We are a cooperative of strawberry growers with our own machine workshop. Hand hoeing of the lanes between the beds costs too much, so we want a driverless, battery-electric weeding robot that straddles one bed and pulls a hoe.

1. We will build 20 a year, at no more than 45,000 euros each for parts and labour.
2. The workshop is a sheet-metal and welding shop with a lathe and a mill. There is no money for moulds or casting patterns, and two fitters do the assembly.
3. Plants stand up to 300 mm high. The lanes on either side of a bed lie 1,100 to 1,500 mm apart, centre to centre. The wheels must run in them.
4. In each lane it must hoe a strip at least 150 mm wide and 30 mm deep, and each side must follow its own ground by 70 mm up and down.
5. It must hoe at 3.5 km/h, also up a 10 percent slope, and work 8 hours on a charge. Our chargers are for 48 V.
6. The hoe must stay level on side slopes of up to 7 percent.
7. It must turn round on a 6 m headland.
8. Our other implements must fit in the hoe's place. They weigh up to 150 kg and have ISO 730 category 1 headstocks: lower pins 22 mm, 683 mm between the shoulders, top pin 19 mm, mast 460 mm.
9. With the hoe it may weigh 550 kg at most, for the trailer.
10. Pickers work in the same fields. It must stop by itself before it touches anyone ahead, people must be able to stop it from any corner, and one failed part must not defeat a stop.
11. It works in rain, mud and dust at 0 to 40 °C, and is hosed down.
12. One fitter must be able to take the battery out without a crane.

# The design

**What the lanes and slopes ask**

I size at the brief's limits. At 550 kg, loose soil resists with about a tenth of the weight, 540 N, and a 10 percent slope adds another 540 N. Two shares 180 mm wide and 30 mm deep cut 108 cm². At 3 N/cm² that is about 320 N, so the pull is 1,400 N.

A 150 kg implement replaces a hoe of about 80 kg, which makes 620 kg. I estimate that the front axle then keeps 23 percent of the weight. Each rear wheel carries 0.77 · 620 · 9.81 / 2 = 2.3 kN.

**Over the bed, and round at its end**

A straight axle at wheel height, 200 mm, would run through the plants. So the body is a bridge on four legs: two cross beams, with their undersides at 610 mm, and two rails between them.

Steering only the front wheels would be cheaper. At 45 degrees and a 1,850 mm wheelbase, though, the outer front wheel sweeps a radius of √(1,850² + 2,600²) = 3.19 m, a circle of 6.4 m, and misses the headland. With all four wheels steered, the robot turns about its middle. The wheels need 51 to 59 degrees for that and have 95. The hoe's rear end is then the farthest point, about 2.65 m out.

For the lanes, each leg sits on a 70 by 180 mm box arm that slides in the beam and is clamped by four M12 bolts. At the widest setting 166 mm of arm remains inside.

**One leg, built four times**

The wheel stands in a two-sided fork with its middle under the steering column. A one-sided mount would save a plate, but its offset would bend the column under every load and kick the steering at every stone.

The 40 mm column turns and slides in two bronze bushes, so one shaft both steers and levels. A 7 percent side slope across 1,500 mm needs 105 mm of difference, and the legs give ±60 mm. Tilting only the hoe would need fewer cylinders, but then the lower links could not share one stiff cross shaft. Each levelling cylinder gives 6 kN against 2.3 kN.

If a tyre slides sideways on soil with half its load, 1.17 kN, the lever to the lower bush is 645 mm with the body raised. The column, with its 18 mm bore, sees 755 Nm / 6,025 mm³ = 125 MPa. S355 bar this thick yields at 335 or more. Fatigue at its welded flange is still to be worked out.

Turning a standing tyre on concrete takes about 0.8 · 2,340 · 0.04 = 75 Nm. The worm gearmotor gives 50 Nm rated and 120 Nm peak, so it can steer a standing wheel only for seconds at a time. Two taper rollers carry the weight, and the gearbox sees only torque.

**Pull from inside an eight-inch rim**

A chain down each leg would have to pass the steering joint, so the motor sits in the hub. A 700 W motor through 45:1 gives 90 Nm, or 450 N a wheel and 1,800 N in all, against 1,400 N. At 320 degrees a second the 400 mm tyre runs at 1.12 m/s, which is 4.0 km/h.

The aluminium hub outgrows its steel bearings by 12.1e-6 · 140 = 0.0017 mm/K. The seat is therefore 0.082 to 0.125 mm tight, and the loosest pair holds to 68 °C. The small outer bearing, 47 mm across, would loosen at about 55 °C if it were 0.02 mm tight, and I estimate the hubs at 62 °C on a hot day. Its seat is therefore 0.029 to 0.056 mm tight, and holds to 71 °C. The bearings are bought with C4 clearance to suit. Stock rims do not pass over the drive, so we spin our own split ones.

**Lifting a tractor's implements**

Hydraulics would need a pump and put oil over fruit. A self-locking 10 kN electric cylinder turns the rockshaft instead. Its leverage is smallest at the top, 122 mm, where 1,220 Nm on an arm reaching 188 mm gives 6.5 kN at the lift rods. These hold the links half way along, so the hooks lift 3.2 kN against 1.5 kN. The arms swing from 41 degrees below level to 19 above: 200 · (sin 41° + sin 19°) = 196 mm, or about 390 mm at the hooks.

**A share for each lane**

A rigid hoe would copy the robot's movements into the soil. Each unit hangs on a parallelogram of 300 mm links with its own gauge wheel. From its working angle of 16 degrees below level it falls 300 · (sin 44° − sin 16°) = 126 mm and rises 300 · (sin 16° + sin 8°) = 124 mm. Stops at 34 and 4 degrees would give 85 and 104 mm. On a 7 percent side slope the level toolbar takes 53 mm of that at the widest lanes, and would leave only 32 and 51 mm. The webs between the link bars end 110 mm short of the rear pivots, because 10 mm more would strike the tool frames at 43 degrees. The depth pins sit high enough to pass the bars with 4 mm to spare. The units slide along the toolbar, with share centres from 996 to 1,800 mm apart.

**Cut, fold and weld**

Cast forks and a moulded hood would look tidier, but 20 a year cannot repay patterns and moulds within the price. Frame, forks and hitch are mostly laser-cut S355 plate and sawn box section, welded and powder coated. Hood and belly are folded 5052 aluminium, 2 and 1.5 mm thick, which also saves weight. Columns, spindles and hubs are turned. Motors, reducers, cylinders, bearings, hooks and electronics are bought, apart from the safety board, which is our own.

**Current, stops and twisting cables**

A 51.2 V, 130 Ah battery holds 6.66 kWh, or 832 W over 8 hours. Electronics and brakes take up to 175 W, which leaves 657 W for driving. On firm, level lanes I expect 4 percent of the weight plus the shares' pull, about 540 N. At 0.97 m/s and 80 percent efficiency that is 655 W. That leaves nothing for steering, lifting and the 24 V converter's losses.

The wheel cable climbs the hollow column and twists over 585 mm. The other leg cables run from the head, and both bundles loop over the beam to the motor controllers, with slack for levelling and lane width. There are no hoses.

Two stop chains pass a button on each leg, the radio stop, both radars and the bumper's safety edge. Either chain alone cuts the drives and closes all eight spring brakes.

**Building and reaching it**

The fitters build each leg, all but its cover, on the bench and slide it into the welded frame. Hitch and bumper are on by then. Electrics, hood, battery, doors and belly follow, and the hoe drops into the hooks last. Off the robot it could tip on plain trestles. So it needs a loose stand, not in the model yet, which stays in the yard: two forks hold the square toolbar, and the feet spread 1,000 mm across, 150 mm ahead of the toolbar's middle and 900 mm behind it. The hoe itself reaches 120 mm ahead and 840 mm behind, so its weight falls between the feet. The battery lies forward, against the implement's weight. It slides out of the right door on two nylon strips onto a lift trolley.

**Verdicts**

- Price: not shown. Parts, shop hours and the two fitters' hours for 20 a year must be costed against the 45,000 euros before release.
- Workshop: met; no piece of our own needs a mould or a casting pattern.
- Plants: met on firm, level ground; not shown on side slopes. On even lanes the lowest things over the bed are the hitch's lower hooks, at 345 mm with the hoe at work, and about 320 mm on a 7 percent side slope. The left depth pin points inward, and its grip, 393 mm up, sinks with its hoe unit: to 323 mm where the lane dips by 70 mm, and to about 305 mm if that happens on the slope. On level ground a dip of more than 93 mm would bring it down onto the tallest plants. Tyres and gauge wheels that squash or sink take more, and 5 mm is too little: the depth pins must be shortened, and the sinking measured.
- Lanes: met, 1,100 to 1,500 mm.
- Strip: met, 180 mm wide. Ground following: met, 126 mm down and 124 mm up on level ground. On a 7 percent side slope the level toolbar takes 53 mm of each at the widest lanes, which leaves 73 mm down and 71 mm up. With 1 mm to spare, the hitch must be set to suit the loaded tyres. An even 30 mm depth is to be tested.
- Speed: met, 4.0 km/h. The pull on the slope is met on paper; the soil figures are to be tested.
- Eight hours: missed, with nothing to spare on firm lanes. Loose soil all day would fall short: it takes 860 · 0.97 / 0.8 + 175 = 1,218 W. The battery must grow to 220 Ah, 1,408 W over 8 hours, and its bay with it. That leaves 190 W for steering, lifting, the converter's losses and heavier soil; then to be tested. The pack's ageing must be added before its size is settled. On the same footprint the larger battery would stand about 400 mm high and strike the cable rail, so its shape, the rail and the door's opening have to be worked out.
- 48 V: met for the voltage class. Whether the chargers suit a 16-cell lithium iron phosphate pack is to be tested.
- Side slope: met once the legs have levelled, 8 percent at the widest lanes; missed where a 7 percent slope sets in within 7 m, which needs faster cylinders.
- Headland: met, 5.3 m.
- Implements: met for fit and weight. The lift is 390 mm, less than a tractor's 610. Whether that suits every implement must be asked of the growers; if not, the lift arms must grow.
- Mass: 430 kg planned. Adding up the pieces gives nearer 490 kg. The larger battery adds 60 · 90 / 130 = 42 kg, and more radars with their brackets perhaps 5, which makes about 540, too near 550 to count as met. Once both are drawn, it must be added up again; to be weighed.
- Stopping: to be tested. At 3 m/s² it needs 0.21 m plus reaction time, and the front radar acts 1.5 m ahead of the bumper. Missed at the flanks and close behind the hoe, which nothing watches.
- Stop buttons at every corner, and two stop chains: met in the layout. Stopping with any one part failed is to be tested.
- Weather: sealing is to be tested. I estimate the hubs at 62 °C on a hot day, and all their bearing seats hold to 68 °C or more. The hubs' heat is to be measured.
- Battery: met with the present one of 60 kg, which slides on nylon at about 0.3 · 60 · 9.81 = 177 N. Whether one fitter can pull the larger one, about 100 kg, onto the trolley is to be tested; if not, the trolley needs a winch.

Two more weak spots remain, and both stay open. Nothing watches the flanks or the ground close behind the hoe, so sideways and backward the robot only creeps, at 0.15 m/s. It can still run over a foot: safety radars in both stop chains must cover these sides, at places to be worked out, and count only while it creeps, or every picker in the next lane would halt the hoeing. Whether they find a foot beside a wheel is to be tested. The legs level slowly and are no suspension. At 7 mm/s, the 52.5 mm for a 7 percent slope takes 7.5 s, or 7 m of lane with the hoe leaning. Faster cylinders must be worked out.

I have yet to draw the larger battery with its bay, these radars, the faster levelling cylinders, the shorter depth pins and the hoe's stand into the model that follows; all five hold up its release.

design.py (build123d, millimetres) builds the pieces and their assembly, and ends with product, the parts list, where each made piece names the folder of its shop programs. Its other words: bodies: what moves as one, the first standing still; joins: how the copies of a body hold; joints: a tree, each at 0 in the pose drawn; stops: copies that meet at the end of a range; loops: pins that close a linkage; couples: gears, screws, belts and cables; rolls: how it runs on the floor; springs: their two ends; order: each copy with the way it comes from, and how far; show: about six seconds of the product at work; along: threaded on before the wire is fixed; digs: goes into the ground; yearly: how many are made in a year; spec: the ratings, loads, sizes and flows of such a product; drives: what moves each axis; tools: tool points with their payload; harnesses: wires and cables with their ends, holds and runs, cut to length; tolerances: datums, sizes and fits that matter, by piece. Part 1 of 5:

FILE: design.py
"""Field robot on four steered and driven legs, with a three-point hitch and a two-unit hoe. x: to its right, y: forward, z: up."""

from collections import defaultdict
from itertools import product as each
from math import cos, dist, hypot, radians, sin, tan

from build123d import *


X, Y, Z = Vector(1, 0, 0), Vector(0, 1, 0), Vector(0, 0, 1)
SIDES = (-1, 1)
PITCH = {3: 0.5, 4: 0.7, 5: 0.8, 6: 1, 8: 1.25, 10: 1.5, 12: 1.75, 16: 2, 20: 2.5}
TAP_DRILL = {3: 2.5, 4: 3.3, 5: 4.2, 6: 5, 8: 6.8, 10: 8.5, 12: 10.2, 16: 14, 20: 17.5}
CLEAR = {3: 3.4, 4: 4.5, 5: 5.5, 6: 6.6, 8: 9, 10: 11, 12: 13.5}
RIVET_NUTS = {5: (7, 10, 11, 7), 6: (9, 12, 13, 8)}  # barrel, head, length as set, thread
BEARING_FIT, BUSH_FIT, SEAL_FIT = 0.01, 0.04, 0.3  # interference
SLIP_FIT = 0.03  # play
EDGE_BREAK = 0.3  # brushed onto cut edges that a hand meets, where the piece is too large to tumble
FLATS = {6: 10, 8: 13, 10: 16, 12: 18, 16: 24, 20: 30}


def trail(start, length, angle):
    """The (y, z) of the far end of a link that trails from start and rises by angle."""
    return start[0] - length * cos(radians(angle)), start[1] + length * sin(radians(angle))


def circle_of(count, across, first=0):
    return [(across / 2 * cos(radians(first + 360 * k / count)), across / 2 * sin(radians(first + 360 * k / count))) for k in range(count)]


# Stance. The body stands level, with every leg at mid stroke.
TRACK, WHEELBASE = 1150, 1850
LEG_X, LEG_Y = TRACK / 2, WHEELBASE / 2
LEGS = {"front left": (-1, 1), "front right": (1, 1), "rear left": (-1, -1), "rear right": (1, -1)}
TRACK_IN, TRACK_OUT, LEVEL, STEER = 25, 175, 60, 95  # ranges

# Frame. Box sections are width, height, wall.
BEAM, BEAM_HALF, BEAM_Z = (80, 200, 3), 436, 710
ARM, ARM_LENGTH = (70, 180, 2.5), 440
BEAM_Y = LEG_Y + (BEAM[0] - ARM[0]) / 2 - BEAM[2]
BEAM_IN, BEAM_OUT, BEAM_TOP = BEAM_Y - BEAM[0] / 2, BEAM_Y + BEAM[0] / 2, BEAM_Z + BEAM[1] / 2
CLAMP_X, CLAMP_BOLTS, ARM_SLOT, NUT_PLATE, NUT_RIB_X, WASHER_T = 335, (50, 67), 14, (130, 35, 12), 30, 6
SLIDE_STRIP, SLIDE_PLAY = (370, 50, 3), 0.3
SHIM_T = (BEAM[1] - ARM[1]) / 2 - BEAM[2] - SLIDE_STRIP[2] - SLIDE_PLAY
RAIL, RAIL_X, FLOOR_Z, RAIL_GUSSET_T = (40, 60, 3), 330, 643, 4
DECK_Z = FLOOR_Z + RAIL[1]
PORTAL_Y, PORTAL_HALF, PORTAL_FOOT, SILL_Z, LINTEL_Z, POST_Y = 1135, 427, 662, 850, 1062, 1020
FRONT_T, HITCH_T, CHEEK_T, HOOP_T = 2, 4, 5, 2
CHEEK_BOLTS = [*each((990, 1045, 1100), (765, 805)), (1090, 700)]
PORTAL_SCREWS, PANEL = ((70, 700), (145, 700)), {"Reset button": (-328, 1077), "Sounder": (-268, 1135)}
BUMPER, BUMPER_Z, BUMPER_FLANGE_T, EDGE, EDGE_SPOUT = (40, 80, 3), 785, 8, (25, 72), 12
BUMPER_X, BUMPER_ROOT, BUMPER_KNEE, BUMPER_CORNER = PORTAL_HALF - BUMPER[0] / 2, 1145, 1300 - EDGE[0], 165

# Hood, by its inside faces
SKIN, SEAM, NOSE_END = 2, 2.5, PORTAL_Y - 4
ROOF_HALF, CREST_Y, CREST_Z, NOSE_Y, NOSE_Z = 275, 150, 1235, 850, 1168
WAIST_X, WAIST_Z, SHOULDER_X, SHOULDER_Y, SILL_Y, CREASE_Z = 525, 980, 465, 585, 450, 730
BELLY_HALF, BELLY_Y, BELLY_T, LIP_X, BELLY_SCREWS = 380, 560, 1.5, 465, (30, 500)
BULKHEAD_Y, BULKHEAD_T, FLANGE_Y, ROOF_SCREW_X, SIDE_SCREW_Z = 552, 2.5, 572, 200, 800
END_WALL_Y, GASKET_T, GASKET_PRESS, LIP_END = 575, 10, 1.5, 430
HINGE, HINGE_HALF, HINGE_SCREWS, LEAF_SCREW, DOOR_OPEN = (276.5, 0, 1235.5), 120, (-90, 90), 24, 70
HANDLE_SCREWS, LATCH_AT, LATCH_PIVOT, LATCH_SCREWS, LATCH_OPEN, KEEPER_AT = (-70, 70), 115, (-42, 0, 10), (-32, -20), 90, 27
GUTTER_X, GUTTER_Z, STAY_AT, LIP_Z, SEAL_LENGTH = (236, 298), 1128, 170, CREASE_Z - 4, 426
BRIDGE_Y, BRIDGE_POST_X, BRIDGE_POST_H, BRIDGE_T, SENSOR_Y, SENSOR_SCREWS = 1085, 190, 50, 5, 1160, (-45, 45)
SENSOR_NOSE, SENSOR_H, SENSOR_TILT, RADARS = 45, 46, 40, {1: "Obstacle sensor", -1: "Rear sensor"}
ROOF_HOLES = ((0, BRIDGE_Y), (40, BRIDGE_Y + 5))
BRIDGE_Z = NOSE_Z + SKIN + BRIDGE_POST_H
CAMERA_Z, CAMERA_SCREWS, CAMERA_LEAD_X, AERIAL_AT = 1112, (-50, 50), -25, (375, 1095)

# Leg: u points outward from the column, v toward the robot's nearer end
TYRE_D, TYRE_W, RIM_D, RIM_HALF, RIM_T = 400, 104, 203, 36, 2
AXLE_Z = TYRE_D / 2
FORK_IN, FORK_T, CROWN_HALF, CROWN_V, CROWN_Z, CROWN_T, GUSSET_T, FORK_TIE_Z = 92, 6, 50, 60, 483, 12, 5, 390
FORK_KNEE = CROWN_Z - (FORK_IN - CROWN_HALF)
COLUMN_Z, COLUMN_TOP, COLUMN_D, COLUMN_STUB, COLUMN_BORE, FLANGE_T, FLANGE_BOLTS = CROWN_Z + CROWN_T, 1067, 40, 29.98, 18, 10, circle_of(6, 70, 30)
GUIDE, GUIDE_Z, GUIDE_TOP, GUIDE_T, GUIDE_BORE = (80, 80, 3), 585, 818, 12, 50
HEAD_Z, HEAD_T, HEAD_HALF = 954, 10, 90.5
HOUSING_H, HOUSING_PILOT, HOUSING_BOLTS, THRUST_Z = 64, 66, circle_of(4, 82, 45), (897, HEAD_Z - 18)
GEAR_W, WORM_U, MOTOR_SOCKET, GEAR_BOLTS, KEY = 92, -50, 62, list(each((-24, 24), (-48, 48))), (8, 7, 56)
GEAR_Z = HEAD_Z + HEAD_T + GEAR_W / 2
GEAR_TOP = GEAR_Z + GEAR_W / 2
ROD_V, ROD_D, ROD_LENGTH, ROD_BUSH_D, ROD_FLATS, ROD_GROOVE = -68, 30, 230, 42, 36, GUIDE_T + 0.3
CYLINDER_U, CLEVIS, CLEVIS_PIN = 68, (30, 35, 4), 22
CYLINDER_LOW, CYLINDER_HIGH = GUIDE_Z + GUIDE_T + CLEVIS_PIN, HEAD_Z - CLEVIS_PIN
COVER_Z, COVER_TOP, COVER_R, COVER_SCREW, CAP_T = 750, 1118, 23, 42, 3
STOP_SCREWS, STOP_LEAD = ((-24, -28), (24, -28)), (-22, 22)
BRACKET_RISE, TRUNK, TRUNK_X, SADDLE_H, SADDLE_STEP, SADDLE_SCREW = 15, (-78, 70), 230, 15, 20, 24

# Hub drive, along its axle from the tyre's middle
SPINDLE_END, SPINDLE_FLOOR, LEAD_AT, MAIN_BEARING_AT, HUB_START, HUB_END, RING_AT, STUB_BEARING_AT = 8, -86, -74.5, -40, -58, 64, 24, 62
MAIN_BEARING_D, MAIN_BEARING_W, STUB_HOLE, RING_SLOT = 140, 16, 16, (5.5, 4.1)
HUB_FIT, HUB_SEAT_BAND = 0.1, (-0.025, 0)  # the shrink fit that keeps the steel outer rings tight in the hot aluminium hub, and its bore's limits
HUB_SEAT = MAIN_BEARING_D - HUB_FIT
STUB_FIT, STUB_SEAT_BAND = 0.04, (-0.016, 0)  # the same for the small outer bearing, whose cover is warmed too
STUB_SEAT = 47 - STUB_FIT
SECOND_BEARING_AT = SPINDLE_END - MAIN_BEARING_W
STATOR, ENCODER_AT, LID_AT, LID_T, LID_PILOT, O_RINGS_AT = (-41, 5), -49, 67, 7, 124, (52, 63.5)
SPINDLE_BOLTS, MOTOR_BOLTS, LID_BOLTS, RING_DOWELS = circle_of(8, 98, 22.5), circle_of(2, 40, 90), circle_of(8, 143, 22.5), circle_of(2, 143)
WHEEL_BOLTS, RIM_BOLTS = circle_of(5, 170), circle_of(5, 170, 36)
SPINDLE_D, SOCKET_FLAT, SOCKET_FLAT_END, SOCKET_THREAD, DRIVE_SOCKET_H = 115, 55, HUB_START - 1, (20, 1.5, 10), 8  # the thread's diameter, pitch and length
CARRIER_BOLTS = circle_of(3, 97, 45) + circle_of(3, 97, 75)
WHEEL_RATIO, STEER_RATIO = 45, 100

# Hitch, as (y, z). Pins and their spacing: ISO 730 category 1.
BLOCK_H, BLOCK_BOLTS, BLOCK_X = 30, (-38, 38), 395
SHAFT_D, LINK_SHAFT_WALL, LINK_SHAFT_HALF = 30, 5, PORTAL_HALF - 10.5
ROCK = (-PORTAL_Y - HITCH_T - BLOCK_H, 985)
LIFT_X, LIFT_ARM, LIFT_ANGLE, LIFT_ARM_T, LIFT_HUB = 280, 200, -33, 12, 30
LEVER_X, LEVER, LEVER_ANGLE, ANCHOR, RAM_IN, RAM_OUT = -70, 150, -110, (-800, 885), 20, 130
LINK_ROOT, LINK, LINK_ANGLE, LINK_T, LINK_BEND, LINK_CRANK, HANGER_T = (-1085, 570), 600, -17.5, 10, 350, 22, 8
BALL_D, BALL_W, HOOK_W, HOOK_OPEN, HOOK_PIN = 44, 35, 28, 15, (-46, 26)
LINK_X = (683 + BALL_W) / 2
BRACE_X, BRACE_FOOT, BRACE_EYE, BRACE_LUG_T, BRACE_SLEEVE = 396, 500, 22, 12, 300  # the side stabilisers
TOP_ROOT, TOP_LINK, TOP_ANGLE, TOP_GAP, TOP_LUG_T, SLEEVE = (-1180, 1085), 460, -30, 45, 10, 300
SLEEVE_TUBE, SLEEVE_CONE, SLEEVE_SPIGOT, EYE_SHANK = (40, 3), 40, 6, 190
TOP_PLATE_T, TOP_BOLTS = 6, list(each((-53, 53), (1085, 1145)))
ARM_END, LEVER_END = trail(ROCK, LIFT_ARM, LIFT_ANGLE), trail(ROCK, LEVER, LEVER_ANGLE)
LINK_MID, LINK_END, TOP_END = trail(LINK_ROOT, LINK / 2, LINK_ANGLE), trail(LINK_ROOT, LINK, LINK_ANGLE), trail(TOP_ROOT, TOP_LINK, TOP_ANGLE)
LIFT_ROD, RAM = dist(ARM_END, LINK_MID), dist(ANCHOR, LEVER_END)
ROD_BLOCK, STRAP_T, LONG_STRAP, SHORT_STRAP, ROD_SPINDLE, ROD_THREAD, ROD_BOLT = (25, 35, 40), 6, 185, 90, 205, 45, 135
SOCKET, LASHING, LASHING_BOLTS, LASHING_T, LASHING_GAP = (162, 724), (400, 728), (46, 106), 12, 15

# Hoe, as (y, z)
BAR, BAR_LENGTH, BAR_Y, BAR_Z = (80, 80, 3), 1900, -1667, 515
BAR_FRONT, BAR_BACK = BAR_Y + BAR[0] / 2, BAR_Y - BAR[0] / 2
PAD_T, BRACKET_X, U_BOLTS, MAST_BOLTS = 10, 400, (30, 46), list(each((-33, 33), (-50, 50)))
MAST, MAST_Z, MAST_TOP = (50, 50, 4), 450, 720
MAST_Y = BAR_FRONT + PAD_T + MAST[0] / 2
UNIT_X, UNIT_HALF, UNIT_T, FRAME_T, PIVOT_TUBE, BAR_IN, BAR_T, BAR_W = 520, 50, 8, 6, (28, 110), 57, 8, 40
PRESSURE_T, PRESSURE_TAB, PRESSURE_PLAY, UNIT_BRIDGE_T, SET_SCREWS = 8, 20, 1, 12, (-28, 28)
PARALLEL, PARALLEL_ANGLE, DROP_ANGLE, RISE_ANGLE = 300, -16, -44, 8
FRONT_PIVOTS = ((-1735, 595), (-1735, 410))
REAR_PIVOTS = [trail(p, PARALLEL, PARALLEL_ANGLE) for p in FRONT_PIVOTS]
CROSS_ROD, SPRING_ARM, SPRING_D, SPRING_WIRE, SPRING_X = 12, 70, 22, 3.5, 15
STOP_RODS = [trail(trail(p, reach, a), (BAR_W + CROSS_ROD) / 2, a + turn)  # the lower one stands farther out, so that the springs clear the pivot tube
             for p, reach, a, turn in zip(FRONT_PIVOTS, (45, 52), (RISE_ANGLE, DROP_ANGLE), (90, -90))]
SPRING_TOP = trail(FRONT_PIVOTS[0], SPRING_ARM, PARALLEL_ANGLE)
SPRING_LENGTH = dist(SPRING_TOP, STOP_RODS[1]) + CROSS_ROD + SPRING_WIRE  # its hooks go round the rods
GAUGE_Y, GAUGE_D, GAUGE_FORK, GAUGE_GAP, GAUGE_TOP, GAUGE_BEND = -1985, 200, (6, 50), 80, 222, 15
STEM, STEM_LENGTH, DEPTH_Z, DEPTH_STEP, DEPTH_PIN = (40, 40, 3), 266, 404, 13, (-62, 250)
HOLDER_BAR, HOLDER_AT, HOLDER_PIN, TINE_SCREWS = (30, 40, 170), (-2370, 375), (-2290, 388), (-10, 10)
TINE, TINE_PATH = (12, 32), [(65, 225, 118), (40, 45, 60), (190, 0, 0)]  # straight, bend, radius
TINE_GROOVE = (TINE[1] + 0.4, 8)  # width and depth
TINE_START = (HOLDER_AT[0] + TINE_GROOVE[1] - (HOLDER_BAR[0] + TINE[0]) / 2, 350)
SHANK_Y, SHANK_TOP, SHANK, SHARE_PITCH, CLAMP_SCREWS = -2465, 360, 16, 2, (36, 58)
ROW_IN, ROW_OUT, SHARE_UP, SHARE_DOWN, HOEING_DEPTH = 22, 380, 192, 75, 30  # settings
SHANK_PATH = [(300, SHARE_PITCH - 90, 40), (75, 0, 0)]
SHARE, SHARE_T, SHARE_BEVEL, SHARE_SCREWS = (90, 55, -100), 6, 25, (-15, -45)  # half width, tip, wing

# Electrics, as (x, y) on their trays
TRAY_T, TRAY_HALF, BAND_T, BAND_PAD = 3, 350, 4, 3
TRAY_Z = DECK_Z + TRAY_T
BATTERY, BATTERY_Y, BATTERY_POSTS, STRAP_Y, STRAP_SCREW, STRAP_END = (660, 340, 235), 265, (240, 130), (180, 350), 354, 370
SHELF_END, SHELF_POST, SHELF_SCREWS, BATTERY_SLIDE = 455, (30, 30, 45), (143, 387), (780, 20, 5)
SHELF_Z = DECK_Z + SHELF_POST[2] + TRAY_T  # the battery's tray lies above the doors' sills
BATTERY_Z = SHELF_Z + BATTERY_SLIDE[2]
TRAY_Y, TRAY_SCREWS = (-520, 105), (-480, 60)
POWER_Y, POWER_STEP, TERMINAL_X, TERMINAL_H, BUS_T = 30, 100, 20, 55, 3
POWER_ROW = [(name, (240 - k * POWER_STEP, POWER_Y)) for k, name in enumerate(("Main fuse", "Isolator", "Contactor", "Contactor"))]
POWER_FEET = ((0, -38), (0, 38))
CASES = {  # middle, size
    "Distributor": ((-215, 0), (180, 110, 45)),
    "Converter": ((215, -140), (150, 90, 45)),
    "Computer": ((205, -370), (180, 130, 60)),
    "Satellite receiver": ((0, -420), (120, 80, 40)),
    "Radio receiver": ((-215, -260), (100, 80, 35)),
}
BOARD, BOARD_AT, BOARD_HOLES, SPACER_H = (190, 110, 1.6), (-15, -230), [*each((-88, 88), (-48, 48)), (0, -30), (0, 30)], 10
BOX, BOX_WALL, BOX_SCREWS, BOX_LID_T, ENTRY_Z, ENTRY_D, PLUG_STEP, PLUG_Y = (220, 190, 96), 3, list(each((-102, 102), (-87, 87))), 4, 83, 12, 24, 42
INLET_PEGS = [(3 * PLUG_STEP + s * 6.2, PLUG_Y - 4.5) for s in SIDES]  # Molex Mega-Fit
CONTROLLER_Z, CONTROLLER_SCREWS, CONTROLLER_WINDOW, CONTROLLER_PLUG = 900, ((-55, -90), (55, 40), (-55, 40), (55, -90)), 85, -72
CABLE_RAIL_Z, CABLE_RAIL_SCREWS, CABLE_TIES, CABLE_STEP, NOSE_TIE_Y = 1060, ((-45, 18), (45, 18)), (-130, 150, 350), 30, 875
LINTEL_TIE, APRON_TIE = (-140, 1112), (-130, 825)  # as (x, z)
GROMMETS = {"sensors": (0, 1038), "hitch": (LEVER_X, 960), "charge": (100, 770)}
BUS = ["+24V", "GND", "CANH", "CANL"]


def chained(k):
    """The pins of the k-th unit in the two stop chains; chain A starts at plus and chain B at minus."""
    return [f"STOP_A{k}", f"STOP_A{k + 1}", f"STOP_B{k}" if k else "GND", f"STOP_B{k + 1}"]


BOARD_PLUGS = {  # name, place in its row and row, nets
    "J1": ("supply", (3, 1), ["+24V_IN", "GND"]),
    "J2": ("front left", (-2, 1), BUS + chained(0) + ["BRAKE_FRONT", "GND"]),
    "J3": ("front right", (1, 1), BUS + chained(1) + ["BRAKE_FRONT", "GND"]),
    "J4": ("rear right", (2, -1), BUS + chained(2) + ["BRAKE_REAR", "GND"]),
    "J5": ("rear left", (-2, -1), BUS + chained(3) + ["BRAKE_REAR", "GND"]),
    "J6": ("radio", (-3, -1), BUS + chained(4) + ["READY", "START"]),
    "J7": ("contactor A", (2, 1), ["COIL_A", "GND", "STOP_A0", "MIRROR_1"]),
    "J8": ("contactor B", (-3, 1), ["COIL_B", "GND", "MIRROR_1", "MIRROR_2"]),
    "J9": ("computer", (3, -1), ["+24V_PC", *BUS[1:]]),
    "J10": ("hitch", (-1, -1), BUS),
    "J11": ("front radar", (0, 1), BUS + chained(5)),
    "J12": ("rear radar", (1, -1), BUS + chained(6)),
    "J13": ("safety edge", (-1, 1), chained(7)),
    "J14": ("panel", (0, -1), ["+24V", "QUIET", "+24V", "SOUNDER"]),
}
PLUG_HOUSINGS = {  # only plugs of one pin-out share a housing; ways beyond a plug's nets stay empty
    "Mega-Fit 2x1": ["J1"], "Micro-Fit 2x2": ["J9", "J10"], "Micro-Fit 2x3": ["J14"], "Micro-Fit 2x4": ["J11", "J12"], "Micro-Fit 2x5": ["J2", "J3", "J4", "J5"],
    "Micro-Fit 2x6": ["J6"], "Nano-Fit 2x2": ["J7", "J8"], "JST XA 4": ["J13"],
}


# Features that many pieces share

def at(origin=(0, 0, 0), z=Z, x=None):
    """The place whose own z and x axes point these ways."""
    z = Vector(z).normalized()
    if x is None:
        x = Y.cross(z) if abs(z.Y) < 0.9 else X - z * z.X
    return Plane(origin, x, z).location


def outline(corners, r=0):
    """A polygon with rounded corners; a third number gives a corner a radius of its own."""
    with BuildSketch() as sketch:
        Polygon(*[c[:2] for c in corners], align=None)
        for c in corners:
            if radius := (c[2] if len(c) > 2 else r):
                fillet(sketch.vertices().sort_by_distance((c[0], c[1], 0))[0], radius)
    return sketch.sketch


def both_sides(corners):
    """The corners of a right half, and then those of the left."""
    return [*corners, *[(-c[0], *c[1:]) for c in reversed(corners) if c[0]]]


def rounded(w, h, r=0):
    return outline(both_sides([(w / 2, -h / 2), (w / 2, h / 2)]), r)


def plate(sketch, t):
    extrude(sketch, t / 2, both=True)


def turned(profile, mode=Mode.ADD):
    """Revolves corners (diameter, z) about z; a third number chamfers that corner."""
    corners = [Vector(c[0] / 2, c[1]) for c in profile]
    points = []
    for k, (c, here) in enumerate(zip(profile, corners)):
        near = (corners[k - 1], corners[(k + 1) % len(corners)])
        points += [here + (p - here).normalized() * c[2] for p in near] if len(c) > 2 else [here]
    revolve(Plane.XZ * outline([(p.X, p.Y) for p in points]), Axis.Z, mode=mode)


def block(xs, ys, zs, r=0, mode=Mode.ADD):
    """A box between these limits, its upright edges rounded."""
    extrude(Pos(sum(xs) / 2, sum(ys) / 2, zs[0]) * rounded(xs[1] - xs[0], ys[1] - ys[0], r), zs[1] - zs[0], mode=mode)


def rod(d, start, length, way=Z, mode=Mode.ADD):
    with Locations(at(start, way)):
        Cylinder(d / 2, length, align=(Align.CENTER, Align.CENTER, Align.MIN), mode=mode)


def bore(d, start, length, way=Z):
    rod(d, start, length, way, Mode.SUBTRACT)


def holes(d, spots=((0, 0),)):
    with Locations(*spots):
        Hole(d / 2)


def pierce(d, places, reach=8):
    """Holes through one wall only."""
    with Locations(*places):
        Cylinder(d / 2, 2 * reach, mode=Mode.SUBTRACT)


def drilled(d, depth, places):
    with BuildPart(mode=Mode.PRIVATE) as hole:
        turned([(0, 0), (d, 0), (d, -depth), (0, -depth - 0.3 * d)])
    with Locations(*places):
        add(hole.part, mode=Mode.SUBTRACT)


def tapped(d, depth, places):
    """Blind threads, drilled three pitches deeper."""
    core, floor = TAP_DRILL[d], -depth - 3 * PITCH[d]
    with BuildPart(mode=Mode.PRIVATE) as hole:
        turned([(0, 0), (d, 0), (d, -depth), (core, -depth), (core, floor), (0, floor - 0.3 * core)])
    with Locations(*places):
        add(hole.part, mode=Mode.SUBTRACT)


def rivet_holes(d, places):
    """Countersunk holes for blind rivet nuts, through one wall."""
    barrel, head, *_ = RIVET_NUTS[d]
    with BuildPart(mode=Mode.PRIVATE) as hole:
        turned([(0, 0), (head, 0), (barrel, (barrel - head) / 2), (barrel, -6), (0, -6)])
    with Locations(*places):
        add(hole.part, mode=Mode.SUBTRACT)


def hexagon(flats, z, height, mode=Mode.ADD):
    extrude(Pos(0, 0, z) * outline(circle_of(6, flats / cos(radians(30)))), height, mode=mode)


def box_tube(section, length, plane=Plane.XY):
    """Hollow section, centred on the plane, with corners of twice the wall."""
    w, h, wall = section
    extrude(plane * rounded(w, h, 2 * wall), length / 2, both=True)
    extrude(plane * rounded(w - 2 * wall, h - 2 * wall, wall), length / 2, both=True, mode=Mode.SUBTRACT)


def folded(facets, t, r, out):
    """Sheet, t thick toward out, folded at inside radius r. Each facet after the first starts with the edge that it shares with an earlier one."""
    corners = [[Vector(p) for p in facet] for facet in facets]
    faces = [Face(Wire.make_polygon(c)) for c in corners]
    normals = [faces[0].normal_at() * (1 if faces[0].normal_at().dot(Vector(out)) > 0 else -1)]
    flats, bends = list(faces), []
    for k, (a, b, *_) in enumerate(corners[1:], 1):
        middle, along = (a + b) / 2, (b - a).normalized()
        j = min(range(k), key=lambda i: faces[i].distance_to(middle))
        across = [faces[i].normal_at().cross(along) for i in (j, k)]
        back, on = [w if faces[i].is_inside(middle + w, 0.01) else -w for i, w in zip((j, k), across)]
        angle, axis = (-back).get_angle(on), on.cross(back).normalized()
        normals.append(normals[j].rotate(Axis((0, 0, 0), axis), angle))
        reach = r + t if normals[j].dot(on) > 0 else -r
        setback = abs(reach) * tan(radians(angle / 2))
        for i, way in ((j, back), (k, on)):
            flats[i] = flats[i].split(Plane(middle + way * setback, z_dir=way))
        bends.append((j, k, middle, along, back * setback, on * setback, Axis(middle + back * setback + normals[j] * reach, axis), angle))
    solids = [Solid.extrude(flat, normal * t) for flat, normal in zip(flats, normals)]
    for j, k, middle, along, back, on, axis, angle in bends:
        spans = [[(Vector(v) - middle).dot(along) for v in flats[i].vertices() if (Vector(v) - middle - way).cross(along).length < 1e-4] for i, way in ((j, back), (k, on))]
        a, b = (middle + back + along * s for s in (max(map(min, spans)), min(map(max, spans))))
        solids.append(Solid.revolve(Face(Wire.make_polygon([a, b, b + normals[j] * t, a + normals[j] * t])), angle, axis))
    add(solids[0].fuse(*solids[1:], tol=1e-4))


def cut_edges(sheet, with_holes=False):
    """The edges of a sheet's outline and windows on both its sides, each with the normals of the side and of the cut."""
    faces, owners, found = sheet.faces().sort_by(SortBy.AREA, reverse=True), defaultdict(list), {}
    for face in faces:
        for edge in face.edges():
            owners[edge].append(face)
    sides = [faces[0], next(face for face in faces if face.normal_at().dot(faces[0].normal_at()) < -0.9999)]
    for side in sides:
        for edge in side.edges():
            other = next(face for face in owners[edge] if face != side)
            up, out = (face.normal_at(edge @ 0.5) for face in (side, other))
            if up.dot(out) > 0.99:
                sides += [other] * (other not in sides)
            elif with_holes or not edge.is_closed:
                found[edge] = (up, out)
    return found


def break_edges(sheet, size):
    """Chamfers the straight cut edges of a folded skin, up to the notches at its bends."""
    wedges = [Solid.extrude(Face(Wire.make_polygon([edge @ 0 + (up * i + out * j) * size for i, j in ((1, -2), (-2, 1), (1, 1))])), edge @ 1 - edge @ 0)
              for edge, (up, out) in cut_edges(sheet).items() if edge.geom_type == GeomType.LINE and edge.length > 4 * SKIN]
    add(wedges, mode=Mode.SUBTRACT)


def bar_path(steps, heading):
    """Centre line in the y-z plane from the origin: straight, then a bend (clockwise seen from +x) at a radius, and so on."""
    here, edges = Vector(), []
    for straight, angle, radius in steps:
        edges.append(Edge.make_line(here, here := here + heading * straight))
        if angle:
            pivot = here + heading.cross(X) * (radius if angle > 0 else -radius)
            arc = [pivot + (here - pivot).rotate(Axis.X, -angle * f) for f in (0, 0.5, 1)]
            edges.append(Edge.make_three_point_arc(*arc))
            here, heading = arc[2], heading.rotate(Axis.X, -angle)
    return Wire(edges)


def bent_bar(section, steps, heading):
    sweep(rounded(section[1], section[0]), bar_path(steps, heading))


# The hood's facets

def roof_z(y):
    return CREST_Z - (CREST_Z - NOSE_Z) * (abs(y) - CREST_Y) / (NOSE_Y - CREST_Y)


def on_door(x, y):
    return Vector(x, y, roof_z(y) - (CREST_Z - WAIST_Z) * (x - ROOF_HALF) / (WAIST_X - ROOF_HALF))


def on_side(y, z):
    return Vector(SHOULDER_X + (PORTAL_HALF + 1 - SHOULDER_X) * (y - SHOULDER_Y) / (PORTAL_Y - SHOULDER_Y), y, z)


def on_shoulder(y):
    return on_side(y, NOSE_Z - (NOSE_Z - SHOULDER.Z) * (on_side(y, 0).X - ROOF_HALF) / (SHOULDER_X - ROOF_HALF))


def flip(points, sx=1, sy=1):
    return [Vector(sx * p.X, sy * p.Y, p.Z) for p in map(Vector, points)]


SHOULDER, WAIST, DOOR_FOOT = on_door(SHOULDER_X, SHOULDER_Y), on_door(WAIST_X, CREST_Y), on_side(SILL_Y, CREASE_Z) - Y * 2 * SEAM
DOOR_TIP = SHOULDER + (WAIST - SHOULDER).normalized() * 2 * SEAM
DOOR_SLOPE = (WAIST - on_door(ROOF_HALF, CREST_Y)).normalized()
DOOR_TOP = at((ROOF_HALF, 0, CREST_Z), DOOR_SLOPE.cross(Y), DOOR_SLOPE)
DOOR_WING = Plane(WAIST, DOOR_TIP - WAIST, (DOOR_FOOT - WAIST).cross(DOOR_TIP - WAIST))
DOOR_LEAN = (WAIST.X - DOOR_FOOT.X) / (WAIST.Z - DOOR_FOOT.Z)
SHOULDER_FALL = (NOSE_Z - SHOULDER.Z) / (SHOULDER_X - ROOF_HALF)
AERIAL = at((*AERIAL_AT, NOSE_Z - SHOULDER_FALL * (AERIAL_AT[0] - ROOF_HALF)), (SHOULDER_FALL, 0, 1))
STAY_FOOT, STAY_HEAD = Vector(RAIL_X + RAIL[0] / 2 + CLEVIS_PIN, 0, FLOOR_Z + 35), (DOOR_TOP * Pos(STAY_AT, 0, -CLEVIS_PIN)).position
STAY = (STAY_HEAD - STAY_FOOT).length
STAY_STROKE = (Vector(HINGE) + (STAY_HEAD - Vector(HINGE)).rotate(Axis.Y, -DOOR_OPEN) - STAY_FOOT).length - STAY


def roof_screws(sy):
    return [at((sx * ROOF_SCREW_X, sy * FLANGE_Y, roof_z(FLANGE_Y)), (0, sy * (CREST_Z - NOSE_Z), NOSE_Y - CREST_Y)) for sx in SIDES]


def side_places(sy, y, z):
    return [at(*flip([on_side(y, z), (on_side(1, 0) - on_side(0, 0)).cross(Z)], sx, sy)) for sx in SIDES]


def side_screws(sy):
    return side_places(sy, FLANGE_Y, SIDE_SCREW_Z)


def handle_place(sx):
    return at(*flip([DOOR_WING.from_local_coords((280, -32)), DOOR_WING.z_dir, DOOR_WING.x_dir], sx))


def latch_place(sx, sy):
    """On the nose's edge, x toward the door."""
    foot = on_side(SILL_Y, CREASE_Z)
    seam, out = (SHOULDER - foot).normalized(), (SHOULDER - foot).cross(Z).normalized()
    return at(*flip([foot + seam * LATCH_AT + out * SKIN, out, out.cross(seam)], sx, sy))


def keeper_place(sx, sy):
    spot = (latch_place(1, 1) * Pos(KEEPER_AT, 0)).position.project_to_plane(DOOR_WING)
    return at(*flip([spot, DOOR_WING.z_dir], sx, sy))


# Frame

def make_cross_beam(brushed=True):
    with BuildPart() as p:
        box_tube(BEAM, 2 * BEAM_HALF, Plane.YZ)
        pierce(CLEAR[12], [at((sx * CLAMP_X + i * CLAMP_BOLTS[0], -BEAM[0] / 2, j * CLAMP_BOLTS[1]), Y) for sx, i, j in each(SIDES, repeat=3)])
        if brushed:
            chamfer(p.faces().filter_by(Axis.X).edges(), EDGE_BREAK)
    return p.part


RAIL_NUTS = [at((0, y, RAIL[1] / 2)) for y in (*SHELF_SCREWS, *TRAY_SCREWS, -FLANGE_Y, FLANGE_Y)] + [at((0, sy * y, -RAIL[1] / 2), -Z) for sy, y in each(SIDES, BELLY_SCREWS)]


def make_rail():
    with BuildPart() as p:
        box_tube(RAIL, 2 * BEAM_IN, Plane.XZ)
        rivet_holes(6, RAIL_NUTS)
    return p.part


def make_rail_gusset():  # leads the rail's moment to the beam's top and bottom
    low, high = (BEAM_Z + s * (BEAM[1] / 2 - 2 * BEAM[2]) for s in SIDES)
    with BuildPart() as p:
        plate(outline([(BEAM_IN, low), (BEAM_IN, high), (BEAM_IN - 15, high), (BEAM_IN - 150, DECK_Z - 10), (BEAM_IN - 150, FLOOR_Z + 10), (BEAM_IN - 15, low)], 2), RAIL_GUSSET_T)
    return p.part


def make_cheek(brushed=True):
    with BuildPart() as p:
        plate(outline([(BEAM_OUT, 618), (PORTAL_Y, PORTAL_FOOT), (PORTAL_Y, 1031), (POST_Y, 1031), (POST_Y, 842, 15), (BEAM_OUT, 828, 5)]), CHEEK_T)
        holes(CLEAR[10], CHEEK_BOLTS)
        if brushed:
            chamfer(list(cut_edges(p.part)), EDGE_BREAK)
    return p.part


def portal(t, window):
    plate(outline(both_sides([(PORTAL_HALF, PORTAL_FOOT), (PORTAL_HALF, 1036), (ROOF_HALF + 1, NOSE_Z + SKIN)]), 4), t)
    for corners in window:
        extrude(outline(corners, 15), t, both=True, mode=Mode.SUBTRACT)


PORTAL_WINDOW = [(360, SILL_Z), (360, 1000), (290, LINTEL_Z)]


def make_front_portal(brushed=True):
    with BuildPart() as p:
        portal(FRONT_T, [both_sides(PORTAL_WINDOW)])
        holes(CLEAR[5], [(x, CAMERA_Z) for x in CAMERA_SCREWS])
        holes(20, [(CAMERA_LEAD_X, CAMERA_Z)])
        holes(ENTRY_D, [(-BUMPER_X, BUMPER_Z)])
        holes(CLEAR[8], PORTAL_SCREWS)
        if brushed:
            chamfer(list(cut_edges(p.part)), EDGE_BREAK)
    return p.part


def make_hitch_plate(brushed=True):
    notch = [(LEVER_X + x, z) for x, z in both_sides([(30, ROCK[1] - LEVER - 27), (30, ROCK[1])])]  # for the lever
    with BuildPart() as p:
        portal(HITCH_T, [notch, *[[(sx * x, z) for x, z in (*PORTAL_WINDOW, (40, LINTEL_Z), (40, SILL_Z))] for sx in SIDES]])
        holes(CLEAR[10], [(x, ROCK[1] + z) for x, z in each((-BLOCK_X, 0, BLOCK_X), BLOCK_BOLTS)])
        holes(CLEAR[10], [(sx * LASHING[0], LASHING[1] + z) for sx, z in each(SIDES, LASHING_BOLTS)])
        holes(CLEAR[10], TOP_BOLTS)
        holes(25.5, [SOCKET])
        holes(22.3, PANEL.values())
        if brushed:
            chamfer(list(cut_edges(p.part)), EDGE_BREAK)
    return p.part


def make_hoop():
    top, foot, x = ROOF_HALF - 3, 1029 - NOSE_Z, PORTAL_HALF - CHEEK_T
    a, b = POST_Y - BRIDGE_Y, PORTAL_Y - BRIDGE_Y
    with BuildPart() as p:
        folded([both_sides([(top, a, 0), (top, b, 0)]), *[flip([(top, a, 0), (top, b, 0), (x, b, foot), (x, a, foot)], sx) for sx in SIDES]], HOOP_T, 5, -Z)
        pierce(CLEAR[8], [(sx * BRIDGE_POST_X, 0) for sx in SIDES])
        pierce(28, [(x, y - BRIDGE_Y) for x, y in ROOF_HOLES])
        pierce(36, [at(AERIAL.position - (0, BRIDGE_Y, NOSE_Z), (-foot, 0, x - top))], 15)
    return p.part


def make_mullion_rib():  # leads the hitch cylinder's push back to the beam
    beam = PORTAL_Y - BEAM_OUT
    foot = [(0, BEAM_TOP - 40), (beam, BEAM_TOP - 30), (beam, BEAM_TOP), (beam + 60, BEAM_TOP), (beam + 60, BEAM_TOP + 12)]
    with BuildPart() as p:
        plate(outline([*foot, (45, SILL_Z, 20), (45, 1120, 20), (20, NOSE_Z - HOOP_T), (0, NOSE_Z - HOOP_T)]), 6)
    return p.part


def make_top_plate():
    with BuildPart() as p:
        plate(outline(both_sides([(40, TOP_ROOT[1] - 35), (67, TOP_ROOT[1] - 15), (67, TOP_ROOT[1] + 74)]), 8), TOP_PLATE_T)
        holes(CLEAR[10], TOP_BOLTS)
    return p.part


def make_top_lug():
    reach = -TOP_ROOT[0] - PORTAL_Y - HITCH_T - TOP_PLATE_T
    with BuildPart() as p:
        plate(outline([(reach, -30), (reach, 45), (-26, 24, 20), (-26, -24, 20)]), TOP_LUG_T)
        holes(19.5)
    return p.part


def make_ram_lug():  # reaches over the beam's top and down to its bottom
    y, z = -BEAM_Y - ANCHOR[0], BEAM_TOP - ANCHOR[1]
    with BuildPart() as p:
        plate(outline([(y - 30, z), (y + 40, z), (y + 40, z - 194), (y + 55, z - 194), (20, -25, 10), (20, 20, 18), (-18, 20, 16), (-20, -41, 8), (y - 30, z + 12, 5)]), 8)
        holes(16)
    return p.part


def bumper_tube(length, mitred):
    """Along x; the mitred ends lean 22.5 degrees, longer toward +y."""
    with BuildPart() as p:
        box_tube(BUMPER, length + BUMPER[0], Plane.YZ)
        for end in SIDES:
            split(bisect_by=Plane((end * length / 2, 0, 0), z_dir=(-end, tan(radians(22.5)) * (end in mitred), 0)))
    return p.part


BUMPER_TUBES = {"side": BUMPER_KNEE - BUMPER_ROOT, "corner": BUMPER_CORNER / cos(radians(45)), "front": 2 * (BUMPER_X - BUMPER_CORNER)}


def make_bumper_side():
    return bumper_tube(BUMPER_TUBES["side"], (1,))


def make_bumper_corner():
    with BuildPart() as p:
        add(bumper_tube(BUMPER_TUBES["corner"], SIDES))
        pierce(EDGE_SPOUT, [at((0, BUMPER[0] / 2, 0), Y)])
    return p.part


def make_bumper_front():
    return bumper_tube(BUMPER_TUBES["front"], SIDES)


def make_bumper_flange():
    with BuildPart() as p:
        plate(outline([(972, 745), (1045, 745), (1072, 682, 14), (1108, 682, 14), (1135, 745), (1225, 757), (1225, 813), (1140, 825), (972, 825)], 6), BUMPER_FLANGE_T)
        holes(CLEAR[10], CHEEK_BOLTS)
    return p.part


def bumper_corner_place(sx):
    return at((sx * (BUMPER_X - BUMPER_CORNER / 2), BUMPER_KNEE + BUMPER_CORNER / 2, BUMPER_Z), Z, (1, -sx, 0))


EDGE_LEAD = bumper_corner_place(-1) * at((0, BUMPER[0] / 2 - BUMPER[2] - 1, 0), -Y)


def make_safety_edge():  # the bumper's black face is a rubber switching strip, whose lead runs inside the tubes
    def face(out):
        lap = out * tan(radians(22.5))
        return [(PORTAL_HALF, BUMPER_KNEE + lap + out - BUMPER[0] / 2), (BUMPER_X - BUMPER_CORNER + lap, BUMPER_KNEE + BUMPER_CORNER + out)]

    back, front = (both_sides(face(BUMPER[0] / 2 + out)) for out in (0, EDGE[0]))
    with BuildPart() as p:
        plate(Pos(0, 0, BUMPER_Z) * outline([*front, *reversed(back)]), EDGE[1])
        rod(EDGE_SPOUT, EDGE_LEAD.position, 10, -EDGE_LEAD.z_axis.direction)
    return p.part


# Leg: sliding arm and column guide

ARM_X = LEG_X - GUIDE[0] / 2 - ARM_LENGTH / 2
SLOT_ENDS = [CLAMP_X - ARM_X + way * (CLAMP_BOLTS[0] + travel - (ARM_SLOT - 12) / 2) for way, travel in ((-1, TRACK_OUT), (1, TRACK_IN))]


def make_arm():
    with BuildPart() as p:
        box_tube(ARM, ARM_LENGTH, Plane.YZ)
        with BuildSketch(Plane.XZ):  # the slots' ends stop the track setting
            with Locations(*[(sum(SLOT_ENDS) / 2, j * CLAMP_BOLTS[1]) for j in SIDES]):
                SlotCenterToCenter(SLOT_ENDS[1] - SLOT_ENDS[0], ARM_SLOT)
        extrude(amount=ARM[0], mode=Mode.SUBTRACT)
    return p.part


def make_slide_strip():  # the strips carry the arm, so that it does not ride on the bolts
    with BuildPart() as p:
        extrude(rounded(*SLIDE_STRIP[:2]), SLIDE_STRIP[2])
    return p.part


def make_slide_shim():  # 6 thick as bought, and peeled to suit the measured beam and arm: the tolerances of EN 10219 ask for 1.8 to 5.6
    with BuildPart() as p:
        extrude(rounded(*SLIDE_STRIP[:2]), SHIM_T)
    return p.part


def make_nut_plate():  # bears beside the arm's corner
    with BuildPart() as p:
        plate(rounded(*NUT_PLATE[:2], 10), NUT_PLATE[2])
        holes(12, [(s * CLAMP_BOLTS[0], 0) for s in SIDES])
    return p.part


def make_nut_rib():
    """From the arm's slotted wall along x. Two of them stand in the arm and keep the nut plates behind the slots"""
    far, top, seat = ARM[0] - 2 * ARM[2] - 1.2, ARM[1] / 2 - ARM[2] - 1, CLAMP_BOLTS[1] - NUT_PLATE[1] / 2
    half = [(far, top, 5), (NUT_PLATE[2], top), (NUT_PLATE[2], seat), (2, seat)]
    with BuildPart() as p:
        plate(outline([*half, *[(c[0], -c[1], *c[2:]) for c in reversed(half)]]), 2)
        block((NUT_PLATE[2] + 10, far - 10), (12 - top, top - 12), (-2, 2), 8, Mode.SUBTRACT)
    return p.part


GUIDE_LENGTH = GUIDE_TOP - GUIDE_Z - 2 * GUIDE_T
FOOT_NIPPLE, TOP_NIPPLE = at((-46, 0, 0), -X), at((-40, 40, 0), Y - X, Z)


def grease_way(nipple):
    way = -nipple.z_axis.direction
    bore(6, nipple.position, 9, way)
    bore(TAP_DRILL[6], nipple.position, nipple.position.length, way)


def make_guide_tube():
    with BuildPart() as p:
        box_tube(GUIDE, GUIDE_LENGTH)
    return p.part


def make_guide_foot():
    with BuildPart() as p:
        plate(outline([(-46, -46), (46, -46), (86, -22), (86, 22), (46, 46), (-46, 46)], 10), GUIDE_T)
        holes(GUIDE_BORE)
        grease_way(FOOT_NIPPLE)
    return p.part


def make_guide_top():  # its fork takes the steering's reaction, and lets the rod's bush float toward the column
    gap = ROD_FLATS / 2 + 0.1
    with BuildPart() as p:
        plate(outline(both_sides([(gap, ROD_V + 24, 12), (gap, ROD_V - 19, 2), (34, ROD_V - 19), (46, -46, 10), (46, 34), (34, 46)]), 4), GUIDE_T)
        holes(GUIDE_BORE)
        grease_way(TOP_NIPPLE)
    return p.part


def make_rod_bush():
    half = ROD_GROOVE / 2
    with BuildPart() as p:
        add(make_sleeve(ROD_D + 0.1, ROD_BUSH_D, GUIDE_T + 6))
        for s in SIDES:
            block(sorted((s * ROD_FLATS / 2, s * ROD_FLATS)), (-ROD_D, ROD_D), (-half, half), mode=Mode.SUBTRACT)
    return p.part


def make_grease_nipple():  # DIN 71412 A
    with BuildPart() as p:
        turned([(0, -5.5), (6, -5.5, 0.5), (6, 3), (4.5, 6), (6.5, 8), (4, 10), (0, 10)])
        hexagon(7, 0, 3)
    return p.part


def flanged_bush(d, outside, length, flange, rim):
    """The flange stands on z = 0."""
    turned([(d, rim, 0.3), (flange, rim), (flange, 0), (outside, 0), (outside, -length, 0.5), (d, -length, 0.3)])


def make_column_bush():  # 0.08 tight, which closes the bore by 0.05; a hole joins its two grease grooves
    inside, seat, a, b = COLUMN_D + 0.05, GUIDE_BORE + 2 * BUSH_FIT, 2 - GUIDE_T / 2, -2 - GUIDE_T / 2
    with BuildPart() as p:
        turned([(inside, 1, 0.5), (50, 1), (50, 6, 0.5), (60, 6, 0.5), (60, 0), (seat, 0), (seat, a), (48, a), (48, b), (seat, b), (seat, -24, 1),
                (inside, -24, 1), (inside, b), (42, b), (42, a), (inside, a)])
        bore(3, (0, 0, -GUIDE_T / 2), 25, X)
    return p.part


def make_bush(*sizes):
    with BuildPart() as p:
        flanged_bush(*sizes)
    return p.part


def make_ring(inside, outside, width):
    """A seal, a sleeve or one ring of a bearing."""
    with BuildPart() as p:
        turned([(inside, 0, 0.3), (outside, 0, 0.3), (outside, width, 0.3), (inside, width, 0.3)])
    return p.part


def make_clevis():
    w, h, wall = CLEVIS
    with BuildPart() as p:
        block((-13, 13), (-w / 2, w / 2), (0, h))
        block((-14, 14), (wall - w / 2, w / 2 - wall), (wall, h), mode=Mode.SUBTRACT)
        pierce(10, [at((0, 0, CLEVIS_PIN), Y)], w)
    return p.part


CLIPS = {10: (8, 16, 1), 16: (12, 23, 1.3)}  # DIN 6799 by pin: groove, outside, thickness


def make_pin(d, grip):
    """The head stands on z = 0; the clip's groove begins half a millimetre past the grip."""
    groove, _, t = CLIPS[d]
    a, b = -grip - 0.5, -grip - 0.55 - t
    with BuildPart() as p:
        turned([(0, 4), (d + 6, 4, 0.5), (d + 6, 0), (d - 0.1, 0), (d - 0.1, a), (groove, a), (groove, b), (d - 0.1, b), (d - 0.1, -grip - 6, 1), (0, -grip - 6)])
    return p.part


def make_clevis_pin():
    return make_pin(10, CLEVIS[0])

def make_level_cylinder():
    """Hangs from its upper eye. Gear case, socket and motor"""
    with BuildPart() as p:
        rod(24, (0, -10.5, 0), 21, Y)
        block((-12, 12), (-10.5, 10.5), (-20, 0))
        block((-20, 20), (-66, 20), (-64, -18), 16)
        block((-13, 13), (10, 24), (-50, -30), 2)
        rod(38, (0, -46, -64), 105, -Z)
        rod(36, (0, 0, -60), 165, -Z)
        bore(26, (0, 0, -125 + LEVEL), 15 + 2 * LEVEL, -Z)
        bore(20, (0, 0, -100), 130, -Z)
        pierce(10, [at(z=Y)], 12)
    return p.part


def make_level_rod():
    low = CYLINDER_LOW - CYLINDER_HIGH
    with BuildPart() as p:
        turned([(0, -125), (25.9, -125), (25.9, -140), (19.9, -140), (19.9, low), (0, low)])
        rod(24, (0, -10.5, low), 21, Y)
        pierce(10, [at((0, 0, low), Y)], 12)
    return p.part


# Leg: head and steering

def cover_screws():
    return [at((COVER_SCREW, s * HEAD_HALF, 0), Y * s) for s in SIDES] + [at((HEAD_HALF, s * COVER_SCREW, 0), X) for s in SIDES]


def make_head_plate_right():
    h = HEAD_HALF
    with BuildPart() as p:
        plate(outline([(h, -h, COVER_R + 1), (h, h, COVER_R + 1), (10, h), (10, 60), (-62, 60), (-62, 86), (-h, 86), (-h, 30), (-55, 10), (-55, -55), (-15, -h)], 6), HEAD_T)
        holes(HOUSING_PILOT)
        holes(ROD_D, [(0, ROD_V)])
        holes(8, GEAR_BOLTS)
        holes(6, [(TRUNK[0], TRUNK[1] - SADDLE_SCREW)])
        with Locations(*[(*spot, HEAD_T / 2) for spot in HOUSING_BOLTS]):
            CounterSinkHole(CLEAR[6] / 2, 13.44 / 2, counter_sink_angle=90)
        tapped(5, 12, cover_screws())
    return p.part


def make_head_plate_left():
    return mirror(make_head_plate_right(), Plane.XZ)


def make_torque_rod():  # its shoulder sets it square, and the weld lies on the thick end
    d = ROD_D - 0.04
    with BuildPart() as p:
        turned([(COLUMN_BORE, 0), (d, 0, 1), (d, -HEAD_T), (36, -HEAD_T), (36, -25), (d, -65), (d, -ROD_LENGTH, 1), (COLUMN_BORE, -ROD_LENGTH)])
    return p.part


def make_bearing_housing():  # for two 32007
    low, high = THRUST_Z[0] + 18 - HEAD_Z, THRUST_Z[1] - HEAD_Z
    seat, pilot = 62 - 2 * BEARING_FIT, HOUSING_PILOT - SLIP_FIT
    with BuildPart() as p:
        turned([(seat, 2, 0.5), (pilot, 2, 0.5), (pilot, 0), (94, 0, 1.5), (94, -20), (80, -27), (80, -HOUSING_H, 2), (seat, -HOUSING_H, 0.5), (seat, low), (55, low), (55, high), (seat, high)])
        tapped(6, 12, HOUSING_BOLTS)
    return p.part


def make_locknut():  # KMK 7, with its own locking insert
    with BuildPart() as p:
        turned([(35, 0), (44, 0), (52, 2.5), (52, 9), (35, 9)])
        with PolarLocations(26, 4):
            Box(4, 5, 20, mode=Mode.SUBTRACT)
    return p.part


def make_key():  # DIN 6885 A
    with BuildPart() as p:
        with BuildSketch(Plane.YZ):
            SlotOverall(KEY[2], KEY[0], rotation=90)
        extrude(amount=KEY[1])
    return p.part


def make_worm_case():
    with BuildPart() as p:
        block((-84, 60), (-60, 60), (-GEAR_W / 2, GEAR_W / 2), 22)
        rod(80, (WORM_U, -55, 0), 25, -Y)
        for s in SIDES:
            block((-90, -56), (-52, 70), sorted((s * 30, s * 50)), mode=Mode.SUBTRACT)
        bore(90, (0, 0, -14), 28)
        holes(45)
        holes(CLEAR[8], GEAR_BOLTS)
        bore(16, (WORM_U, 50, 0), 130, -Y)
    return p.part


def make_worm_wheel():
    with BuildPart() as p:
        turned([(30, -GEAR_W / 2, 1), (44.9, -GEAR_W / 2), (44.9, -13.9), (84, -13.9, 3), (84, 13.9, 3), (44.9, 13.9), (44.9, GEAR_W / 2 - 0.5), (30, GEAR_W / 2 - 0.5)])
        block((0, 18.3), (-KEY[0] / 2, KEY[0] / 2), (-GEAR_W, GEAR_W), mode=Mode.SUBTRACT)
    return p.part


def make_steering_motor():
    """Along z from the gearbox's middle."""
    with BuildPart() as p:
        turned([(16, 80), (80, 80), (80, 88), (76, 88), (76, 146), (16, 146), (16, 140), (42, 140), (42, 88), (16, 88)])
        block((-13, 13), (30, MOTOR_SOCKET + 13), (80, 88), 5)
    return p.part


def make_steering_brake():
    with BuildPart() as p:
        turned([(0, 164), (52, 164), (52, 146), (78, 146), (78, 172, 3), (0, 172)])
        block((-13, 13), (-20, 20), (172, 180), 3)
    return p.part


def make_steering_rotor():  # worm, magnets and brake disc
    with BuildPart() as p:
        turned([(0, -49.8), (15.9, -49.8), (15.9, 88.2), (41, 88.2), (41, 139.8), (15.9, 139.8), (15.9, 152), (50, 152), (50, 157), (0, 157)])
    return p.part


def make_column_encoder():
    with BuildPart() as p:
        rod(58, (0, 0, 0), 11)
        block((-32, 32), (20, 56), (0, SKIN), 7)
        holes(36)
        bore(44, (0, 0, 3), 5)
        holes(CLEAR[8], [spot for spot in GEAR_BOLTS if spot[1] > 0])
    return p.part


def make_encoder_ring():  # without the screw that closes its slit
    with BuildPart() as p:
        turned([(COLUMN_STUB, 0.5), (35.8, 0.5), (35.8, 3.2), (43, 3.2), (43, 7.8), (35.8, 7.8), (35.8, 10), (COLUMN_STUB, 10)])
        block((10, 20), (-0.5, 0.5), (7.8, 10), mode=Mode.SUBTRACT)
    return p.part


def make_cable_bracket():
    h = BRACKET_RISE
    with BuildPart() as p:
        folded([both_sides([(33, -59, 0), (33, -32, 0)]), [(-33, -32, 0), (33, -32, 0), (33, -32, h), (-33, -32, h)],
                [(-33, -32, h), (33, -32, h), (33, -18, h), (12, 14, h), (-12, 14, h), (-33, -18, h)]], SKIN, 2, Z)
        holes(CLEAR[8], [spot for spot in GEAR_BOLTS if spot[1] < 0])
        holes(14)
    return p.part


def make_grommet(d, hole, wall):
    with BuildPart() as p:
        turned([(d, -2), (hole, -2), (hole + 3, 0), (hole, 0), (hole, wall), (hole + 5, wall), (hole + 5, wall + 2, 1), (d, wall + 2)])
    return p.part


def make_saddle_clamp():  # keeps the wheel motor's cable apart from the others, so that it stays cool
    top = SADDLE_H + SADDLE_STEP + 10
    with BuildPart() as p:
        extrude(Plane.YZ * outline([(-SADDLE_SCREW - 8, 0), (12, 0), (12, top, 10), (-12, top, 10), (-12, 8, 2), (-SADDLE_SCREW - 8, 8)]), 10, both=True)
        pierce(14, [at((0, 0, SADDLE_H), X)], 12)
        pierce(9, [at((0, 0, SADDLE_H + SADDLE_STEP), X)], 12)
        holes(CLEAR[6], [(0, -SADDLE_SCREW)])
    return p.part


def make_leg_cover_right(brushed=True):
    h = HEAD_HALF
    low, step, over, top = (z - HEAD_Z - HEAD_T / 2 for z in (COVER_Z, 1000, 1058, COVER_TOP))
    with BuildPart() as p:
        folded([[(h, -h, low), (h, h, low), (h, h, top), (h, -h, top)],
                [(h, h, low), (h, h, top), (-h, h, top), (-h, h, step), (-45, h, step - 45), (-45, h, low)],
                [(h, -h, low), (h, -h, top), (-h, -h, top), (-h, -h, over), (-25, -h, over), (-5, -h, over - 20), (-5, -h, low)]], SKIN, COVER_R, X)
        pierce(CLEAR[5], cover_screws())
        if brushed:
            chamfer(list(cut_edges(p.part)), EDGE_BREAK)
    return p.part


def make_leg_cover_left(brushed=True):
    return mirror(make_leg_cover_right(brushed), Plane.XZ)


def make_leg_cap():
    h = HEAD_HALF + SKIN
    with BuildPart() as p:
        plate(outline([(h, -h, COVER_R + SKIN), (h, h, COVER_R + SKIN), (-HEAD_HALF, h, 2), (-HEAD_HALF, -h, 2)]), CAP_T)
        holes(CLEAR[4], STOP_SCREWS)
        holes(14, [STOP_LEAD])
    return p.part


def make_stop_box():
    with BuildPart() as p:
        block((-36, 36), (-40, 40), (0, 36), 8)
        block((-33, 33), (-20, 37), (3, 36), 5, Mode.SUBTRACT)
        block((-15, 15), (-18, 18), (3, 34))
        tapped(4, 11, [at(spot, -Z) for spot in STOP_SCREWS])
    return p.part


def make_stop_lid():
    with BuildPart() as p:
        block((-36, 36), (-40, 40), (36, 58), 8)
        fillet(p.edges().group_by(Axis.Z)[-1], 5)
        holes(22.3)
    return p.part


def make_stop_button():
    with BuildPart() as p:
        turned([(0, 34), (22.3, 34), (22.3, 58), (30, 58), (30, 76), (38, 80), (38, 102, 5), (0, 102)])
    return p.part


# Leg: column and fork

COLUMN_RUN = COLUMN_D - 0.08
COLUMN_STEPS = [z - COLUMN_Z for z in (THRUST_Z[0], THRUST_Z[1] + 17, HEAD_Z + HEAD_T - 0.5, COLUMN_TOP)]  # shoulder, thread M35 x 1.5, stub, end


def make_column():
    (shoulder, thread, stub, end), seat = COLUMN_STEPS, 35 + BEARING_FIT
    with BuildPart() as p:
        turned([(COLUMN_BORE, 0), (COLUMN_RUN, 0, 0.5), (COLUMN_RUN, shoulder, 0.5), (seat, shoulder), (seat, thread - 4), (32.6, thread - 4), (32.6, thread), (35, thread),
                (35, stub, 1), (COLUMN_STUB, stub), (COLUMN_STUB, end, 1), (COLUMN_BORE, end)])
        with Locations((11, 0, GEAR_Z - COLUMN_Z)):
            add(make_key(), mode=Mode.SUBTRACT)
    return p.part


def make_column_flange():  # welded on before the column is ground and plated, though each has its own program
    with BuildPart() as p:
        Cylinder(47, FLANGE_T)
        holes(COLUMN_D + 0.2)
        holes(CLEAR[8], FLANGE_BOLTS)
    return p.part


def make_fork_crown():
    with BuildPart() as p:
        plate(rounded(2 * CROWN_HALF, 2 * CROWN_V), CROWN_T)
        holes(16)
        holes(8, FLANGE_BOLTS)
    return p.part


def make_fork_leg(brushed=True):
    """About the axle, y up; the inner face lies on z = 0."""
    knee, top, v = FORK_KNEE - AXLE_Z, CROWN_Z - AXLE_Z, CROWN_V
    with BuildPart() as p:
        folded([both_sides([(35, -60), (85, 0), (85, 40), (v, 175), (v, knee)]), [(-v, knee, 0), (v, knee, 0), (v, top, knee - top), (-v, top, knee - top)]], FORK_T, 14, Z)
        holes(CLEAR[8], SPINDLE_BOLTS)
        holes(STUB_HOLE)
        holes(8, [(s * 9, FORK_TIE_Z - AXLE_Z) for s in SIDES])
        if brushed:
            chamfer(list(cut_edges(p.part, with_holes=True)), EDGE_BREAK)  # the outer leg's holes stay open
    return p.part


def make_fork_gusset():
    knee = FORK_KNEE - CROWN_Z
    with BuildPart() as p:
        plate(outline(both_sides([(CROWN_HALF, 0), (FORK_IN, knee, 15), (FORK_IN, -100), (68, -100, 3), (62, -66, 30), (30, -36, 40)])), GUSSET_T)
    return p.part


# Leg: hub drive and wheel

DRIVE_SOCKET, VALVE = at((SOCKET_FLAT, 0, LEAD_AT), X), Rot(0, 0, 18) * Pos(RIM_D / 2, 0, 20)
SNAP_RING_AT = MAIN_BEARING_AT - 2.65
